Hotels and households with small bathrooms need somewhere to keep clean folded towels and to hang the one in use, on a single piece of wall. We want a wall-mounted multi-bar towel rack shelf: open bars carry the folded towels so that air reaches them, with a hanging place below for the towel in use. It stays on the wall for years in warm, damp air, and is wiped with household cleaners.

It should look like one clean piece in brushed bronze, with no fastener showing from above or from the front. One person must be able to take it down with one hand tool, leaving the wall fixings in place. Walls are solid brick or concrete, already drilled to our range's pattern.

We are a bathroom-fittings maker with presses, lathes and mills, tube bending, welding, plastics moulding, casting, forging, polishing and coating. We also have regular suppliers of extrusions, glass, wire goods, adhesives and standard fasteners.

| Item | Target or limit |
|---|---|
| Volume | 20,000 a year |
| Projection from wall | 220 to 280 mm |
| Width; height | at most 720 mm; 80 mm |
| Open gap in the shelf, wall included | at most 60 mm |
| Hanging place | at least 35 mm open above it, 70 mm clear of the wall |
| Towels | 80 N spread on the shelf with 25 N hanging; no lasting bend at 1.5 times this |
| Tug on the hung towel | 80 N, outwards and down |
| Sag of any bar, 20 N at mid-span | at most 1 mm |
| Mass | at most 2.5 kg |
| Wall holes (fixed) | four, 6 mm diameter, 50 mm deep, on one level line; two pairs 600 mm apart, 26 mm within a pair |
| Drilling error to absorb | heights within a 1.5 mm band; ±1.5 mm on 600; ±0.5 mm on 26 |
| Step at visible joints | at most 0.3 mm |
| Corrosion | 96 h neutral salt spray, ISO 9227, no rust or blisters |

The designer's answer:

## What the wall has to hold

The shelf hangs from four small plugs, so I start there. I design for 100 N on the shelf and 30 N hanging, a margin over the 80 and 25 N asked. The moment at the wall is 100 N × 150 mm + 30 N × 88 mm + 21 N of own weight at about 120 mm, or 20 N m.

The lever that resists it is the height from the screw line down to the lowest point that presses on the wall. A plain arm 16 mm high, with its screws at mid-height, has 8 mm: 20 N m / (4 × 8 mm) = 630 N on each screw, too much for a plug in a 6 mm hole. So each arm turns down at the wall into a heel 32 mm high. The lever becomes 24 mm and the pull about 210 N. The heel ends above the level of the hanging rail, so it adds nothing to the overall height.

A hard push up under the front bar turns the rack the other way, about the arms' top edge, only 8 mm above the screws. There 100 N would pull (100 N × 242 mm − 21 N × 120 mm) / (4 × 8 mm) = 680 N on each. So each arm also has an upstand 7 mm high at the wall, at the cost of a step in the flat top. With its lever of at most 15 mm, the pull comes down to 360 N at best.

## Four bars and a rail beneath

Bars 11 mm deep and 16 mm high run between two side arms, flush with their tops. With three bars, even the shortest projection allowed leaves (220 − 33) / 3 = 62 mm between them, over the 60 mm limit. Four bars at a pitch of 62 mm leave 51 mm everywhere, including the space to the wall, and give a projection of 248 mm.

The towel in use hangs on a fifth bar, on two posts under the arms. Its rear face is 82 mm from the wall. Further forward it would add moment for no use. With 40 mm open above it, the stack is 16 + 40 + 16 = 72 mm. The upstands bring the height to 79 mm.

## Bars that stay straight and light

Five solid steel bars would weigh 5 × 0.75 kg = 3.8 kg, over the limit for the whole rack. A stainless 304 tube with a 0.8 mm wall weighs about 0.17 kg. Under 20 N at mid-span, FL³/48EI with L = 543 mm and I = 1,350 mm⁴ gives 0.25 mm of sag. Stainless also leaves no plated edge to rust at the cut ends.

All five bars are one part, 100,000 a year. That is 54 km of tube, enough to have this section drawn to order. Each is sawn, then milled square and to length so that the joints close.

Each end slides over a rectangular spigot, 9 × 14 mm at its root and 12 mm long, and stops on a shoulder. The rectangle stops the bar turning, and the load passes by bearing. Acrylic adhesive in the 0.2 to 0.3 mm gap stops sliding and rattle. Screws through the arms' outer sides would leave their heads in view.

## Arms as ribbed castings

An arm needs four spigots, a heel, an upstand, a hidden pocket for the wall fixing and seats for a post. An extrusion would need most of these added, with more joints to hide. At 20,000 of each hand, a zinc die casting forms them at once, with one slide for the spigots and one for the pocket and the upstand's hollow.

A solid arm would weigh 48 × 16 × 248 mm³ × 6.6 g/cm³ = 1.26 kg, so two would use up the whole mass limit. The arm is therefore a shell open below: a 2.2 mm roof, 2 mm ribs and a closed pocket at the wall end. Just ahead of the pocket the bending stress is about 7 N m / 470 mm³ = 15 MPa. That is low, as it should be in zinc, which creeps under lasting stress. The outside has 0.5° of draft and most cores 1°.

A flat 0.8 mm stainless cover closes the underside. It is blanked from strip and, turned over, fits the other arm. It rests dry on a ledge and is bonded to the ribs.

The posts are zinc castings too, hollow, with an elbow and spigot for the rail. Each has a flange inside the arm, held from below by two M4 countersunk screws, one in front of the post and one behind, 23 mm apart. They resist a tug on the towel. The cover is notched round the flange, so these screws stay within reach.

## A fixing that forgives the drill

Keyholes in the arms, hung on the screw heads, would be simple, but any drilling error would tilt the shelf or stop it going on. Instead, a separate bracket is screwed to each pair of holes and levelled first. Its slots are 5.5 × 7 mm for a 4.5 mm screw. The arm then slides over the bracket's 30 mm nose, with 1 mm of side play each way. The nose's tip is tapered to lead it in.

The width follows from the holes: 26 mm between screws, 10 mm for a head and 3 mm of wall on each side make a bracket 42 mm wide. Play and 2 mm casting walls bring the arm to 48 mm, and the rack to 648 mm.

The bracket is moulded in PA6 with 30% glass: 40,000 a year, no corrosion, and a shape that leaves a two-part mould without slides.

## Locking from below

An M5 cone-point set screw rises through each heel and meets a slotted stainless plate in the bracket. The slot sits 0.15 mm nearer the wall than the screw, so the cone first bears on the slot's front edge. That pulls the arm back against the wall and down on the bracket's shoulders. The cone then seats on both edges, and more torque adds no more draw.

At 0.5 N m the thrust is about 0.5 / (0.2 × 0.005 m) = 500 N, less what the drag of the screw's thread-locking patch takes. The plate spreads it over 85 mm² of plastic, about 6 MPa. A bare steel point would dig into damp nylon.

## Finish

The castings are polished, plated with 10 µm of copper and 20 µm of nickel, and brushed. Bars and covers are brushed. All then take the same thin vapour-deposited bronze film. Screws and plugs are bought, the screws in stainless steel.

## Order of assembly

1. Bond the rail between its two posts.
2. Bond the four shelf bars to the left arm, then push on the right arm.
3. Offer the rail up from below and fit the four post screws.
4. Bond on the covers. The frame cures top down in a fixture that holds the bars flush and clears the upstands.
5. Press a lock plate into each bracket.
6. At the wall, set the plugs, screw on and level the brackets, push the rack over them and tighten both set screws to 0.5 N m with a 2.5 mm key.

## Check against the brief

- **Size:** met. 248 mm projection, 648 mm width, 79 mm height at the upstands. Wider arms must stay within 720 mm of width.
- **Shelf gaps:** met, 51 mm against 60.
- **Hanging place:** met. 40 mm open above, 82 mm clear of the wall, where 35 and 70 are asked.
- **Towel load:** met by sums for bars and arms, at about 23 MPa in the arm at 1.5 times the design load, where zinc yields above 200. The rail, the most loaded bar, then has 45 N × 543 mm / (4 × 169 mm³) = 36 MPa, and 304 yields at about 210. Brackets and plugs are to be tested, and the lock's torque reset.
- **Tug:** met by sums for rail and posts. 100 N at mid-rail gives about 120 MPa in the tube, well under its yield. All on one post, its outward part gives 71 N × 52 mm / 230 mm³ = 16 MPa in the zinc. The wall fixing is to be tested.
- **Sag:** met, 0.25 mm against 1.
- **Mass:** met, about 2.1 kg against 2.5.
- **Wall holes and drilling error:** met. The brackets take a 2 mm band in height and 1 mm within a pair; the pockets take 2 mm over the 600.
- **Hidden fixings, removal with one tool:** met. Every screw is reached from below or covered by the arms.
- **Joint steps:** to be tested. A bar can float 0.2 mm on its spigot, and draft takes 0.14 mm a side at the bottom of the arm's shoulders, together 0.34 mm. So this rests on the curing fixture, which must also centre each bar sideways within 0.16 mm.
- **Salt spray:** to be tested.
- **Years of damp air and cleaners:** not shown. The bronze film and the glued joints must be aged in both before release.
- **Volume:** the tooling is chosen for 20,000 a year.

The weak spots are at the wall. Plugs 30 mm long would work near their limit, at 210 N a screw, or 240 N where the bracket's legs take the load on their 21 mm lever. The set screw's outward thrust alone can put 250 N on each. The plugs are therefore 40 mm long, with 50 mm screws that reach 45.5 mm into the 50 mm hole and leave the rest for dust. They too hold only in solid masonry, and must be pull-tested in brick and concrete under load together with the thrust from the hardest turn of a hand: at 2 N m that can reach 1,000 N on each, until the cone seats on both edges. Even with the upstands, a hard push up under the front bar can loosen the screws: 100 N pulls at least 360 N on each, so the plugs must be tested under it too. By estimate the design load needs about 450 N of the set screw's 500 N, and 1.5 times the brief's load about 530 N. So the patch's drag has to be measured and the torque raised to suit, and creep of the nylon needs a long test. At 2 N m instead of 0.5, the bracket and the pocket's side walls would be near their limits, so the fitting instructions give the torque. But 40 N on a 50 mm key is already 2 N m, so one need is missed: the lock must hold the hardest turn of a hand. That turn has to be measured, and the bracket and those walls thickened to suit; the arms may grow wider.

The model that follows still has the lock's present walls. They hold up its release, as does the plugs' pull test, because either could bring the rack down.

design.py (build123d, millimetres) builds the pieces and their assembly, and ends with product, the parts list, where each made piece names the folder of its shop programs. Its other words: bodies: what moves as one, the first standing still; joins: how the copies of a body hold; order: each copy with the way it comes from, and how far; stands: false if it is held, hung or bolted down; mounted: what a wall, door or bench holds; carries: the load of its use; yearly: how many are made in a year; spec: the ratings, loads, sizes and flows of such a product.

FILE: design.py
"""Wall-mounted towel shelf: two die-cast arms, four shelf bars and a lower rail on two posts."""
from math import radians, tan

from build123d import *


# Frame
WIDTH, DEPTH, HEIGHT = 648, 248, 72
BAR_COUNT, BAR_H, BAR_D = 4, 16, 11
BAR_WALL = 0.8  # tube drawn to order, with its bore within 0.1 and its seam drawn flat
EDGE_R, CORNER_R = 1.2, 3.5
SEAM = 0.3  # chamfer of the castings at each bar joint
DRAFT = 0.5  # on the outside of the castings
CORE_DRAFT, HOLE_DRAFT = 1, 2
CORE_R, INSIDE_R = 1.5, 0.8  # corners and floors of cored hollows

# Spigots, bonded into the bars
SPIGOT_L, BOND_GAP, SPIGOT_R = 12, 0.2, 1
SPIGOT_CORE_H, SPIGOT_CORE_D = 11, 6

# Arms
ARM_W, ARM_H = 48, BAR_H
HEEL_H, HEEL_T, HEEL_R = 32, 9, 3
UPSTAND_H, UPSTAND_L, UPSTAND_W = 7, 12, 40  # at the wall, on the flat of the arm's top
STUB_L, STUB_R = 4.5, 2
ROOF, RIB, END_WALL = 2.2, 2, 3
BAY_W, BAY_X = 41, -0.6  # bays between the ribs
LEDGE = 1.2  # round the bays, where the cover rests dry
POCKET_W, POCKET_L, POCKET_WALL, POCKET_R = 44, 32, 1.6, 1.5  # for the wall bracket
LAND_W, LAND_DROP = 5, 2.4  # along the pocket's top corners, where the arm rests on the bracket
HEEL_WALL, HEEL_BOSS = 2, 10

# Posts
POST_SPAN, POST_W, RAIL_Y = 588, 16, -87.5
POST_WALL = 1.6
FLANGE_L, FLANGE_T, FLANGE_R = 35, 3.5, 3
POST_SCREW_PITCH, BOSS_D = 23, 8

# Covers under the arms
COVER_T, COVER_SINK = 0.8, 0.2  # sunk under the arm's face
PLAY = 0.3  # round the cover and the post's flange, and under the bracket's nose

# ISO metric M4, for ISO 10642 post screws
M4, M4_CORE, M4_CLEAR, M4_SINK = 4, 3.3, 4.5, 9.2
POST_SCREW_L, POST_SCREW_HEAD = 10, 9
BOSS_TAP, BOSS_DRILL, DRILL_POINT = 7.7, 8.8, 118
HEX_KEY, SOCKET_DEPTH = 2.5, 2.2  # of post screws and set screws

# ISO metric M5, for ISO 4027 set screws
M5, M5_PITCH, M5_CORE, M5_CLEAR = 5, 0.8, 4.2, 5.3
SET_SCREW_L, SET_SCREW_TIP = 20, 0.5
SET_SCREW_LEAD = 7  # plain bore below the heel's thread

# Wall brackets, for 4.5 x 50 pan-head screws in 6 x 40 plugs
WALL_HOLE_PITCH, WALL_HOLE_DROP = 26, 8
BRACKET_L, BRACKET_H, BRACKET_BASE, BRACKET_R = 30, 29, 4.5, 1.5
SIDE_PLAY = 1  # on each side of the bracket in its pocket
LEAD_IN, LEAD_IN_L = 1.5, 4  # taper round the nose's tip
BAND_L, BAND_H, BAND_SLOPE = 22, 0.6, 45
ARCH_W, ARCH_D = 10, 9.4
SLOT_D, ADJUST = 5.5, 1.5  # both slots run down from the screw line, to level the bracket
OPENING_W, OPENING_H, OPENING_DROP = 12, 5, 8
WEB_T, WEB_L = 3, 7  # in the opening, over the lock plate
WALL_SCREW_D, WALL_SCREW_L, WALL_SCREW_HEAD, WALL_SCREW_HEAD_H, WALL_SCREW_PITCH = 4.5, 50, 9, 3, 2
PLUG_D, PLUG_L, PLUG_BORE, PLUG_SLIT = 6, 40, 3.2, 0.8

# Lock plates, which spread the set screws' thrust over the plastic
PLATE_W, PLATE_L, PLATE_T, PLATE_R = 12, 8.5, 2, 1
PLATE_LIP, PLATE_GRIP = 1.3, 0.1  # the bracket's lips under the plate, and the interference on its width
LOCK_SLOT_L, LOCK_SLOT_W = 6, 3
LOCK_DRAW = 0.15  # the slot's offset to the wall: the cone draws the arm in until it seats on both edges

# Places. An arm's origin is the middle of its top edge at the wall; its bracket shares it.
ARM_X = (WIDTH - ARM_W) / 2
SHOULDER_X = -ARM_W / 2 - STUB_L
BAR_L = 2 * (ARM_X + SHOULDER_X)
BAR_YS = [BAR_D / 2 - DEPTH / BAR_COUNT * (i + 1) for i in range(BAR_COUNT)]
POST_X = (POST_SPAN - POST_W) / 2
POST_IN_ARM = POST_X - ARM_X
ELBOW_X = BAR_L / 2 - POST_X
LEDGE_Z = COVER_SINK + COVER_T - ARM_H
SEAT_Z = PLAY + FLANGE_T - ARM_H
POST_H = HEIGHT + SEAT_Z
POST_SCREW_YS = (-POST_SCREW_PITCH / 2, POST_SCREW_PITCH / 2)
BOSSES = [(POST_IN_ARM, RAIL_Y + y) for y in POST_SCREW_YS]
BAY_L = DEPTH - POCKET_L - 2 * END_WALL
BAY_Y = -(DEPTH + POCKET_L) / 2
RECESS_W, RECESS_L = BAY_W + 2 * LEDGE, BAY_L + 2 * LEDGE
WALL_HOLES = [(x, -WALL_HOLE_DROP) for x in (-WALL_HOLE_PITCH / 2, WALL_HOLE_PITCH / 2)]
LEG_POCKET_W, LEG_POCKET_H = (POCKET_W - HEEL_BOSS) / 2, HEEL_H - HEEL_WALL - WALL_HOLE_DROP
LEGS = [(side * (POCKET_W - LEG_POCKET_W) / 2, -WALL_HOLE_DROP) for side in (-1, 1)]
BRACKET_W, LEG_W = POCKET_W - 2 * SIDE_PLAY, LEG_POCKET_W - 2 * SIDE_PLAY
BAND_W = BRACKET_W - 2 * LAND_W
NOSE_Z = POCKET_WALL + PLAY - ARM_H
LOCK_Y = -HEEL_T / 2
PLATE_Y, PLATE_Z = LOCK_Y + LOCK_DRAW, NOSE_Z + PLATE_LIP
LOCK_Z = PLATE_Z + (LOCK_SLOT_W - SET_SCREW_TIP) / 2 - LOCK_DRAW
THROAT_W, THROAT_L = M5 + 2 * SIDE_PLAY, PLATE_L / 2 - PLATE_Y

HANGING = (Align.CENTER, Align.MAX)
STANDING = (Align.CENTER, Align.MIN)
UP = (Align.CENTER, Align.CENTER, Align.MIN)
DOWN = (Align.CENTER, Align.CENTER, Align.MAX)


def walls(shape, plane):
    """The faces that stand square on a plane, and so need draft."""
    return shape.faces().filter_by(lambda f: abs(f.normal_at().dot(plane.z_dir)) < 1e-6)


def drafted(plane, length, angle):
    """The open sketch, extruded from its plane and narrowing by a draft angle."""
    prisms = extrude(amount=length, mode=Mode.PRIVATE).solids()
    return [prism.draft(walls(prism, plane), plane, angle) for prism in prisms]


def at(shapes, axis, value, within=0.01):
    """The faces, edges or corners that lie at one place along an axis."""
    return shapes.filter_by_position(axis, value - within, value + within)


def spigot():
    """Spigot for the bore of the bar tube, pointing to -x."""
    shoulder, inset = Plane.YZ.reverse(), 2 * (BAR_WALL + BOND_GAP)
    with BuildPart() as part:
        with BuildSketch(shoulder):
            RectangleRounded(BAR_D - inset, BAR_H - inset, SPIGOT_R)
        add(drafted(shoulder, SPIGOT_L, DRAFT))
        chamfer(part.edges().group_by(Axis.X)[0], SEAM)
    return part.part


def spigot_core(depth):
    """Hollow of a spigot, from its tip to a depth behind the shoulder."""
    tip = Plane.YZ.offset(-SPIGOT_L)
    with BuildPart() as part:
        with BuildSketch(tip):
            RectangleRounded(SPIGOT_CORE_D, SPIGOT_CORE_H, CORE_R)
        add(drafted(tip, SPIGOT_L + depth, CORE_DRAFT))
        fillet(part.edges().group_by(Axis.X)[-1], INSIDE_R)
    return part.part


def make_right_arm(machined=True):
    with BuildPart() as arm:
        # Beam, with a stub for each bar
        with BuildSketch() as plan:
            Rectangle(ARM_W, DEPTH, align=HANGING)
            with Locations([(-ARM_W / 2, y) for y in BAR_YS]):
                Rectangle(2 * STUB_L, BAR_D)
            fillet(at(plan.vertices(), Axis.X, -ARM_W / 2).filter_by(lambda v: -DEPTH < v.Y < 0), STUB_R)
        extrude(amount=-ARM_H)
        square = at(arm.faces(), Axis.Y, 0) + at(arm.faces(), Axis.X, SHOULDER_X)
        draft(walls(arm, Plane.XY) - square, Plane.XY, -DRAFT)
        outer_face = Plane(arm.faces().sort_by(Axis.X)[-1])
        fillet(arm.edges().filter_by(Axis.Y).filter_by_position(Axis.X, 0, ARM_W), CORNER_R)

        # Heel: drawn wide, blended into the beam, then cut flush with the outer face
        with BuildPart(mode=Mode.PRIVATE) as heel:
            with Locations((-ARM_W / 2, 0, -ARM_H / 2)):
                Box(ARM_W + HEEL_T, HEEL_T, HEEL_H - ARM_H / 2, align=(Align.MIN, Align.MAX, Align.MAX))
            draft([heel.faces().sort_by(axis)[0] for axis in (Axis.X, Axis.Y)], Plane.XY, -DRAFT)
        add(heel)
        fillet(at(at(arm.edges(), Axis.Z, -ARM_H), Axis.Y, -HEEL_T, 1), HEEL_R)
        split(bisect_by=outer_face, keep=Keep.BOTTOM)
        fillet(at(arm.edges(), Axis.Z, -HEEL_H).filter_by(Axis.Y), CORNER_R)

        # Edges, seams and spigots
        rims = (at(arm.edges(), Axis.Z, 0) + at(arm.edges(), Axis.Z, -ARM_H)).filter_by(Axis.X)
        fillet(rims.filter_by_position(Axis.X, SHOULDER_X, -ARM_W / 2) + at(rims, Axis.Y, -DEPTH), EDGE_R)
        chamfer(at(arm.edges(), Axis.X, SHOULDER_X), SEAM)
        with Locations([(SHOULDER_X, y, -BAR_H / 2) for y in BAR_YS]):
            add(spigot())
            add(spigot_core(STUB_L), mode=Mode.SUBTRACT)

        # Pocket for the bracket's nose, relieved between the lands so that the thin roof does not bear on it
        with BuildSketch(Plane.XZ):
            with Locations((0, -LAND_DROP)):
                RectangleRounded(POCKET_W, ARM_H - LAND_DROP - POCKET_WALL, POCKET_R, align=HANGING)
        add(drafted(Plane.XZ, POCKET_L, CORE_DRAFT), mode=Mode.SUBTRACT)
        fillet(at(arm.edges(Select.LAST), Axis.Y, -POCKET_L), INSIDE_R)
        with BuildSketch(Plane.XZ):
            with Locations((0, -LAND_DROP)):
                Trapezoid(POCKET_W - 2 * LAND_W, LAND_DROP - POCKET_WALL, BAND_SLOPE, align=STANDING)
                Rectangle(POCKET_W - 2 * LAND_W, POCKET_WALL, align=HANGING)
        add(drafted(Plane.XZ, POCKET_L - INSIDE_R, CORE_DRAFT), mode=Mode.SUBTRACT)

        # Pockets for the bracket's two legs, beside the set screw's boss
        with BuildSketch(Plane.XZ):
            with Locations(LEGS):
                RectangleRounded(LEG_POCKET_W, LEG_POCKET_H, POCKET_R, align=HANGING)
        legs = drafted(Plane.XZ, HEEL_T - HEEL_WALL, CORE_DRAFT)
        add([leg.fillet(INSIDE_R, leg.edges().group_by(Axis.Y)[0]) for leg in legs], mode=Mode.SUBTRACT)

        # Upstand, which bears on the wall when the shelf is pushed up from below; hollow, and open to the wall
        with BuildPart(mode=Mode.PRIVATE) as upstand:
            Box(UPSTAND_W, UPSTAND_L, UPSTAND_H, align=(Align.CENTER, Align.MAX, Align.MIN))
            draft(upstand.faces().filter_by(Axis.X) + upstand.faces().sort_by(Axis.Y)[:1], Plane.XY, DRAFT)
            fillet(upstand.edges().filter_by(lambda e: e.center().Y < -EDGE_R and e.center().Z > EDGE_R), EDGE_R)
        add(upstand)
        with BuildSketch(Plane.XZ):
            RectangleRounded(UPSTAND_W - 2 * ROOF, UPSTAND_H - ROOF, CORE_R, align=STANDING)
        add(drafted(Plane.XZ, UPSTAND_L - ROOF, CORE_DRAFT), mode=Mode.SUBTRACT)

        # Underside: recess for the cover, room for its glue on the ribs, bays between ribs and bosses, seat for the post
        ledge = Plane.XY.offset(LEDGE_Z)
        with BuildSketch(ledge):
            with Locations((BAY_X, BAY_Y)):
                RectangleRounded(RECESS_W, RECESS_L, CORE_R + LEDGE)
        add(drafted(ledge, -2 * COVER_T, HOLE_DRAFT), mode=Mode.SUBTRACT)
        with BuildSketch(ledge) as bays:
            with Locations((BAY_X, BAY_Y)):
                Rectangle(BAY_W, BAY_L)
                Rectangle(RIB, BAY_L, mode=Mode.SUBTRACT)
            with Locations([(0, y) for y in BAR_YS[:-1] + [y for _, y in BOSSES]]):
                Rectangle(ARM_W, RIB, mode=Mode.SUBTRACT)
            with Locations(BOSSES):
                Circle(BOSS_D / 2, mode=Mode.SUBTRACT)
            fillet(bays.vertices(), CORE_R)
        add(drafted(ledge, -ROOF - LEDGE_Z, CORE_DRAFT), mode=Mode.SUBTRACT)
        fillet(at(arm.edges(Select.LAST), Axis.Z, -ROOF), INSIDE_R)
        with BuildSketch(ledge):
            with Locations((BAY_X, BAY_Y)):
                RectangleRounded(BAY_W, BAY_L, CORE_R)
        add(drafted(ledge, BOND_GAP, CORE_DRAFT), mode=Mode.SUBTRACT)
        with BuildSketch(ledge):
            with Locations((POST_IN_ARM, RAIL_Y)):
                RectangleRounded(POST_W + 2 * PLAY, FLANGE_L + 2 * PLAY, CORE_R)
        add(drafted(ledge, SEAT_Z - LEDGE_Z, CORE_DRAFT), mode=Mode.SUBTRACT)

        # Plain bore and M5 thread for the set screw, M4 threads for the post screws
        with Locations((0, LOCK_Y, -HEEL_H)):
            mouth = M5_CLEAR / 2 + SET_SCREW_LEAD * tan(radians(HOLE_DRAFT))
            Cone(mouth, M5_CLEAR / 2, SET_SCREW_LEAD, align=UP, mode=Mode.SUBTRACT)
            if machined:
                Cylinder(M5 / 2, HEEL_H - ARM_H / 2, align=UP, mode=Mode.SUBTRACT)
        if machined:
            with Locations([(x, y, SEAT_Z) for x, y in BOSSES]):
                Cylinder(M4 / 2, BOSS_TAP, align=UP, mode=Mode.SUBTRACT)
                Cylinder(M4_CORE / 2, BOSS_DRILL, align=UP, mode=Mode.SUBTRACT)
                with Locations((0, 0, BOSS_DRILL)):
                    point = M4_CORE / 2 / tan(radians(DRILL_POINT / 2))
                    Cone(M4_CORE / 2, 0, point, align=UP, mode=Mode.SUBTRACT)
    return arm.part


def make_left_arm(machined=True):
    return mirror(make_right_arm(machined), Plane.YZ)


def make_post(machined=True):
    """Drawn as the right-hand post; turned half round, it is the left-hand one."""
    with BuildPart() as post:
        # Upright and elbow: the front half, then its mirror image
        with BuildSketch(Plane.XZ) as outline:
            Rectangle(POST_W, POST_H, align=STANDING)
            Rectangle(-ELBOW_X, BAR_H, align=(Align.MAX, Align.MIN))
            fillet(at(outline.vertices(), Axis.X, POST_W / 2).sort_by(Axis.Y)[0], CORNER_R)
            fillet(at(outline.vertices(), Axis.X, -POST_W / 2).sort_by(Axis.Y)[0], STUB_R)
        extrude(amount=BAR_D / 2)
        square = at(post.faces(), Axis.Z, POST_H) + at(post.faces(), Axis.X, ELBOW_X)
        draft(walls(post, Plane.XZ) - square, Plane.XZ, DRAFT)
        fillet(post.edges().group_by(Axis.Y)[0] - square.edges(), EDGE_R)

        # Flange, which lies inside the arm
        with BuildPart(mode=Mode.PRIVATE) as flange:
            with Locations((0, 0, POST_H)):
                Box(POST_W, FLANGE_L / 2, FLANGE_T, align=(Align.CENTER, Align.MAX, Align.MAX))
            draft(flange.faces().filter_by(Axis.X), Plane.XZ, DRAFT)
            draft(flange.faces().sort_by(Axis.Z)[0], Plane.XZ, CORE_DRAFT)
            fillet(flange.edges().group_by(Axis.Y)[0].sort_by(SortBy.LENGTH)[:2], FLANGE_R)
        add(flange)
        mirror(about=Plane.XZ)

        # Seam, spigot and cores
        chamfer(at(post.edges(), Axis.X, ELBOW_X), SEAM)
        with Locations((ELBOW_X, 0, BAR_H / 2)):
            add(spigot())
            add(spigot_core(POST_W / 2 - ELBOW_X - END_WALL), mode=Mode.SUBTRACT)
        top = Plane.XY.offset(POST_H).reverse()
        with BuildSketch(top):
            RectangleRounded(POST_W - 2 * POST_WALL, BAR_D - 2 * POST_WALL, CORE_R)
        add(drafted(top, POST_H - BAR_H, CORE_DRAFT), mode=Mode.SUBTRACT)
        fillet(at(post.edges(Select.LAST), Axis.Z, BAR_H), INSIDE_R / 2)
        if machined:
            with Locations([Location((0, y, POST_H - FLANGE_T), (180, 0, 0)) for y in POST_SCREW_YS]):
                CounterSinkHole(M4_CLEAR / 2, M4_SINK / 2, FLANGE_T, 90)
    return post.part


def make_bar():
    with BuildPart() as bar:
        with BuildSketch(Plane.YZ):
            RectangleRounded(BAR_D, BAR_H, EDGE_R)
            offset(amount=-BAR_WALL, mode=Mode.SUBTRACT)
        extrude(amount=BAR_L / 2, both=True)
    return bar.part


def make_cover():
    """Flat, with a notch that leaves the post's flange and screws free; turned over, it fits the other arm."""
    with BuildPart() as cover:
        with BuildSketch() as outline:
            Rectangle(RECESS_W - 2 * PLAY, RECESS_L - 2 * PLAY)
            fillet(outline.vertices(), CORE_R + LEDGE)
            with Locations((POST_IN_ARM + POST_W / 2 + PLAY - BAY_X, RAIL_Y - BAY_Y)):
                Rectangle(ARM_W, FLANGE_L + 2 * PLAY, align=(Align.MAX, Align.CENTER), mode=Mode.SUBTRACT)
            fillet(at(outline.vertices(), Axis.Y, RAIL_Y - BAY_Y, FLANGE_L), CORE_R)
        extrude(amount=COVER_T / 2, both=True)
    return cover.part


def make_wall_bracket():
    with BuildPart() as bracket:
        # Two legs down the wall, with a radius where they meet the nose
        with BuildSketch(Plane.XZ):
            with Locations(LEGS):
                RectangleRounded(LEG_W, BRACKET_H - WALL_HOLE_DROP, INSIDE_R, align=HANGING)
        add(drafted(Plane.XZ, BRACKET_BASE + BRACKET_R, CORE_DRAFT))
        with BuildSketch(Plane.YZ):
            with Locations((-BRACKET_BASE, NOSE_Z)):
                RectangleRounded(BRACKET_L, BRACKET_H, BRACKET_R, align=Align.MAX)
        extrude(amount=BRACKET_W, both=True, mode=Mode.SUBTRACT)

        # Nose, tapered at the tip and rounded like the pocket's corners, with a shoulder on each side of its band
        with BuildPart() as nose:
            with BuildSketch(Plane.XZ):
                with Locations((0, NOSE_Z)):
                    Rectangle(BRACKET_W, -LAND_DROP - NOSE_Z, align=STANDING)
            add(drafted(Plane.XZ, BRACKET_L, CORE_DRAFT))
            tip = nose.faces().sort_by(Axis.Y)[0]
            chamfer(tip.edges(), LEAD_IN, LEAD_IN_L, reference=tip)
            fillet(nose.edges().filter_by(lambda e: abs(e.tangent_at().Y) > 0.5), POCKET_R)
        with BuildSketch(Plane.XZ):
            with Locations((0, -LAND_DROP)):
                Trapezoid(BAND_W, BAND_H, BAND_SLOPE, align=STANDING)
                Rectangle(BAND_W, POCKET_WALL, align=HANGING)
        add(drafted(Plane.XZ, BAND_L, CORE_DRAFT))

        # Cored opening, with a floor and a web that back the lock plate
        base = Plane.XZ.offset(BRACKET_BASE)
        with BuildSketch(base):
            with Locations((0, -OPENING_DROP)):
                RectangleRounded(OPENING_W, OPENING_H, CORE_R)
        add(drafted(base, BRACKET_L, -DRAFT), mode=Mode.SUBTRACT)
        fillet(at(bracket.edges(Select.LAST), Axis.Y, -BRACKET_BASE), INSIDE_R)
        with BuildSketch(base):
            with Locations((0, -OPENING_DROP)):
                Rectangle(WEB_T, OPENING_H + WEB_T)
                Rectangle(OPENING_W + WEB_T, OPENING_H, align=HANGING)
        add(drafted(base, WEB_L, CORE_DRAFT))

        # An arch for each screw's head, open above beyond the band, and the slots
        with BuildSketch(base):
            with Locations([(x, z + ARCH_D / 2) for x, z in WALL_HOLES]):
                RectangleRounded(ARCH_W, BRACKET_H, ARCH_D / 2, align=HANGING)
        add(drafted(base, BRACKET_L, -DRAFT), mode=Mode.SUBTRACT)
        band_end = Plane.XZ.offset(BAND_L)
        with BuildSketch(band_end):
            with Locations(WALL_HOLES):
                Rectangle(ARCH_D, ARM_H)
        add(drafted(band_end, BRACKET_L, -DRAFT), mode=Mode.SUBTRACT)
        with BuildSketch(Plane.XZ):
            with Locations([(x, z - ADJUST / 2) for x, z in WALL_HOLES]):
                SlotCenterToCenter(ADJUST, SLOT_D, rotation=90)
        add(drafted(Plane.XZ, BRACKET_BASE, -DRAFT), mode=Mode.SUBTRACT)

        # T-slot, open to the wall: its straight sides grip the lock plate, and the set screw rises between its lips
        with BuildPart(mode=Mode.SUBTRACT) as slot:
            with BuildSketch(Plane.XZ):
                with Locations((0, PLATE_Z)):
                    Rectangle(PLATE_W - PLATE_GRIP, PLATE_T, align=STANDING)
                    Rectangle(THROAT_W, 2 * PLATE_T)
            extrude(amount=THROAT_L)
            draft(walls(slot, Plane.XZ).sort_by(Axis.X)[1:-1], Plane.XZ.offset(-PLATE_Y), DRAFT)
    return bracket.part


def make_lock_plate():
    """The slot runs along the wall, so that the set screw's cone finds it anywhere in the bracket's side play."""
    with BuildPart() as plate:
        with BuildSketch():
            RectangleRounded(PLATE_W, PLATE_L, PLATE_R)
            SlotOverall(LOCK_SLOT_L, LOCK_SLOT_W, mode=Mode.SUBTRACT)
        extrude(amount=PLATE_T)
    return plate.part


def make_post_screw():
    """ISO 10642 M4 x 10"""
    with BuildPart() as screw:
        Cylinder(M4 / 2, POST_SCREW_L, align=DOWN)
        Cone(M4 / 2, POST_SCREW_HEAD / 2, (POST_SCREW_HEAD - M4) / 2, align=DOWN)
        with BuildSketch():
            RegularPolygon(HEX_KEY / 2, 6, major_radius=False)
        extrude(amount=-SOCKET_DEPTH, mode=Mode.SUBTRACT)
    return screw.part

def make_set_screw():
    """ISO 4027 M5 x 20, with its point at the origin"""
    with BuildPart() as screw:
        Cylinder(M5 / 2, SET_SCREW_L, align=DOWN)
        chamfer(screw.edges().sort_by(Axis.Z)[-1], (M5 - SET_SCREW_TIP) / 2)
        with BuildSketch(Plane.XY.offset(-SET_SCREW_L)):
            RegularPolygon(HEX_KEY / 2, 6, major_radius=False)
        extrude(amount=SOCKET_DEPTH, mode=Mode.SUBTRACT)
    return screw.part


def make_wall_screw():
    """Pan-head screw 4.5 x 50 with a cross recess"""
    with BuildPart() as screw:
        Cylinder(WALL_SCREW_D / 2, WALL_SCREW_L, align=DOWN)
        chamfer(screw.edges().sort_by(Axis.Z)[0], 0.4 * WALL_SCREW_D)
        Cylinder(WALL_SCREW_HEAD / 2, WALL_SCREW_HEAD_H, align=UP)
        fillet(screw.edges().sort_by(Axis.Z)[-1], WALL_SCREW_HEAD_H / 2)
        with Locations((0, 0, WALL_SCREW_HEAD_H)), PolarLocations(0, 2, angular_range=180):
            Box(WALL_SCREW_D, WALL_SCREW_D / 4, WALL_SCREW_HEAD_H, mode=Mode.SUBTRACT)
    return screw.part


def make_wall_plug():
    """Nylon plug 6 x 40, slit over half its length; without its ribs"""
    with BuildPart() as plug:
        Cylinder(PLUG_D / 2, PLUG_L, align=DOWN)
        Hole(PLUG_BORE / 2)
        with Locations((0, 0, -PLUG_L)):
            Box(PLUG_D, PLUG_SLIT, PLUG_L / 2, align=UP, mode=Mode.SUBTRACT)
    return plug.part

if __name__ == "__main__":
    right_arm, bar, post, cover, bracket = make_right_arm(), make_bar(), make_post(), make_cover(), make_wall_bracket()
    post_screw, set_screw, wall_screw, plug = make_post_screw(), make_set_screw(), make_wall_screw(), make_wall_plug()
    lock_plate = make_lock_plate()
    SIDES = (-1, 1)
    cover_z = HEIGHT + LEDGE_Z - COVER_T / 2
    post_screw_z = POST_H - FLANGE_T + (M4_SINK - POST_SCREW_HEAD) / 2
    wall_holes = [(s * ARM_X + x, HEIGHT + z) for s in SIDES for x, z in WALL_HOLES]
    assembly = Compound(children=[
        Location((-ARM_X, 0, HEIGHT)) * make_left_arm(),  # Left arm-1
        Location((ARM_X, 0, HEIGHT)) * right_arm,  # Right arm-1
        *[Location((0, y, HEIGHT - BAR_H / 2)) * bar for y in BAR_YS],  # Bar
        Location((0, RAIL_Y, BAR_H / 2)) * bar,  # Bar-5
        Location((-POST_X, RAIL_Y, 0), (0, 0, 180)) * post,  # Post-1
        Location((POST_X, RAIL_Y, 0)) * post,  # Post-2
        Location((-ARM_X - BAY_X, BAY_Y, cover_z), (0, 180, 0)) * cover,  # Cover-1
        Location((ARM_X + BAY_X, BAY_Y, cover_z)) * cover,  # Cover-2
        *[Location((s * POST_X, y, post_screw_z), (180, 0, 0)) * post_screw for s in SIDES for _, y in BOSSES],  # Post screw
        *[Location((s * ARM_X, 0, HEIGHT)) * bracket for s in SIDES],  # Wall bracket
        *[Location((s * ARM_X, PLATE_Y, HEIGHT + PLATE_Z)) * lock_plate for s in SIDES],  # Lock plate
        *[Location((s * ARM_X, LOCK_Y, HEIGHT + LOCK_Z)) * set_screw for s in SIDES],  # Set screw
        *[Location((x, -BRACKET_BASE, z), (90, 0, 0)) * wall_screw for x, z in wall_holes],  # Wall screw
        *[Location((x, 0, z), (90, 0, 0)) * plug for x, z in wall_holes],  # Wall plug
    ])


def copies(name, count):
    return [f"{name}-{i + 1}" for i in range(count)]


FINISH = "#d6b684 brushed bronze"
A2 = {"material": "stainless steel 304", "finish": "stainless steel"}
ARMS, SHELF_BARS = ["Left arm-1", "Right arm-1"], copies("Bar", BAR_COUNT)
BRACKETS, PLATES = copies("Wall bracket", 2), copies("Lock plate", 2)
product = {
    "name": "Wall-mounted towel shelf with lower rail",
    "yearly": 20000,
    "pieces": {
        "Left arm": {"folder": "left_arm", "material": "zinc", "finish": FINISH},
        "Right arm": {"folder": "right_arm", "material": "zinc", "finish": FINISH},
        "Post": {"folder": "post", "material": "zinc", "finish": FINISH},
        "Bar": {"folder": "bar", "material": "stainless steel 304", "finish": FINISH},
        "Cover": {"folder": "cover", "material": "stainless steel 304", "finish": FINISH},
        "Wall bracket": {"folder": "wall_bracket", "material": "PA6-GF30", "finish": "grey plastic"},
        "Lock plate": {"folder": "lock_plate", **A2},
        # Post screws and set screws carry a thread-locking patch; set screws are tightened to 0.5 N m
        "Post screw": {"bought": f"ISO10642 M{M4}x{POST_SCREW_L}", **A2},
        "Set screw": {"bought": f"cone-point set screw ISO 4027 M{M5} x {SET_SCREW_L}", **A2, "grams": 2.3, "threads": [
            {"male": True, "d": M5, "pitch": M5_PITCH, "from": [0, 0, (SET_SCREW_TIP - M5) / 2], "to": [0, 0, -SET_SCREW_L]}]},
        "Wall screw": {"bought": f"pan-head wall screw {WALL_SCREW_D} x {WALL_SCREW_L}", **A2, "grams": 4.4, "threads": [
            {"male": True, "d": WALL_SCREW_D, "pitch": -WALL_SCREW_PITCH, "from": [0, 0, 0], "to": [0, 0, -WALL_SCREW_L]}]},
        "Wall plug": {"bought": f"nylon wall plug {PLUG_D} x {PLUG_L}", "material": "PA6", "finish": "grey plastic",
                      "grams": 0.9},
    },
    "bodies": {"frame": ARMS},
    # Gap-filling acrylic adhesive, on spigots and ribs; the frame cures top down in a fixture that holds the bars flush
    "joins": [*[[bar, arm, "glue"] for bar in SHELF_BARS for arm in ARMS],
              *[["Bar-5", post, "glue"] for post in copies("Post", 2)],
              *[[cover, arm, "glue"] for cover, arm in zip(copies("Cover", 2), ARMS)],
              *[[plate, bracket, "press"] for plate, bracket in zip(PLATES, BRACKETS)]],
    "order": [
        {"group": "rail", "steps": [
            {"put": ["Post-1"]},
            {"put": ["Bar-5"], "from": [1, 0, 0], "travel": 2 * SPIGOT_L},
            {"put": ["Post-2"], "from": [1, 0, 0], "travel": 2 * SPIGOT_L}]},
        {"group": "rack", "steps": [
            {"put": ["Left arm-1"]},
            {"put": SHELF_BARS, "from": [1, 0, 0], "travel": 2 * SPIGOT_L},
            {"put": ["Right arm-1"], "from": [1, 0, 0], "travel": 2 * SPIGOT_L},
            {"put": ["@rail"], "from": [0, 0, -1], "travel": HEEL_H},
            {"put": copies("Post screw", 4), "from": [0, 0, -1], "travel": HEIGHT},
            {"put": copies("Cover", 2), "from": [0, 0, -1], "travel": HEIGHT}]},
        *[{"group": f"support {i + 1}", "steps": [
            {"put": [BRACKETS[i]]},
            {"put": [PLATES[i]], "from": [0, 1, 0], "travel": 2 * PLATE_L}]} for i in range(2)],
        {"put": copies("Wall plug", 4)},  # from here on, at the wall
        *[{"put": [f"@support {i + 1}"], "from": [0, -1, 0], "travel": BRACKET_L} for i in range(2)],
        {"put": copies("Wall screw", 4), "from": [0, -1, 0], "travel": WALL_SCREW_L + BRACKET_L},
        {"put": ["@rack"], "from": [0, -1, 0], "travel": 2 * POCKET_L},
        {"put": copies("Set screw", 2), "from": [0, 0, -1], "travel": HEEL_H},
    ],
    "stands": False,
    "mounted": BRACKETS,  # solid masonry holds the plugs, and their screws the brackets
    "carries": [{"on": SHELF_BARS, "newtons": 100}, {"on": ["Bar-5"], "newtons": 30}],
    "spec": {"size": [WIDTH, DEPTH + WALL_SCREW_L - BRACKET_BASE, HEIGHT + UPSTAND_H],  # with the screws in the wall
             "grams": 2120,
             "mates": [[bracket, f"holes {WALL_HOLE_PITCH}"] for bracket in BRACKETS],
             "loads": [{"on": "Bar-4", "newtons": 100, "way": [0, -1, 0]},  # a pull away from the wall
                       {"on": "Bar-5", "newtons": 100, "way": [0, -1, -1]}]},  # a tug on the towel
}
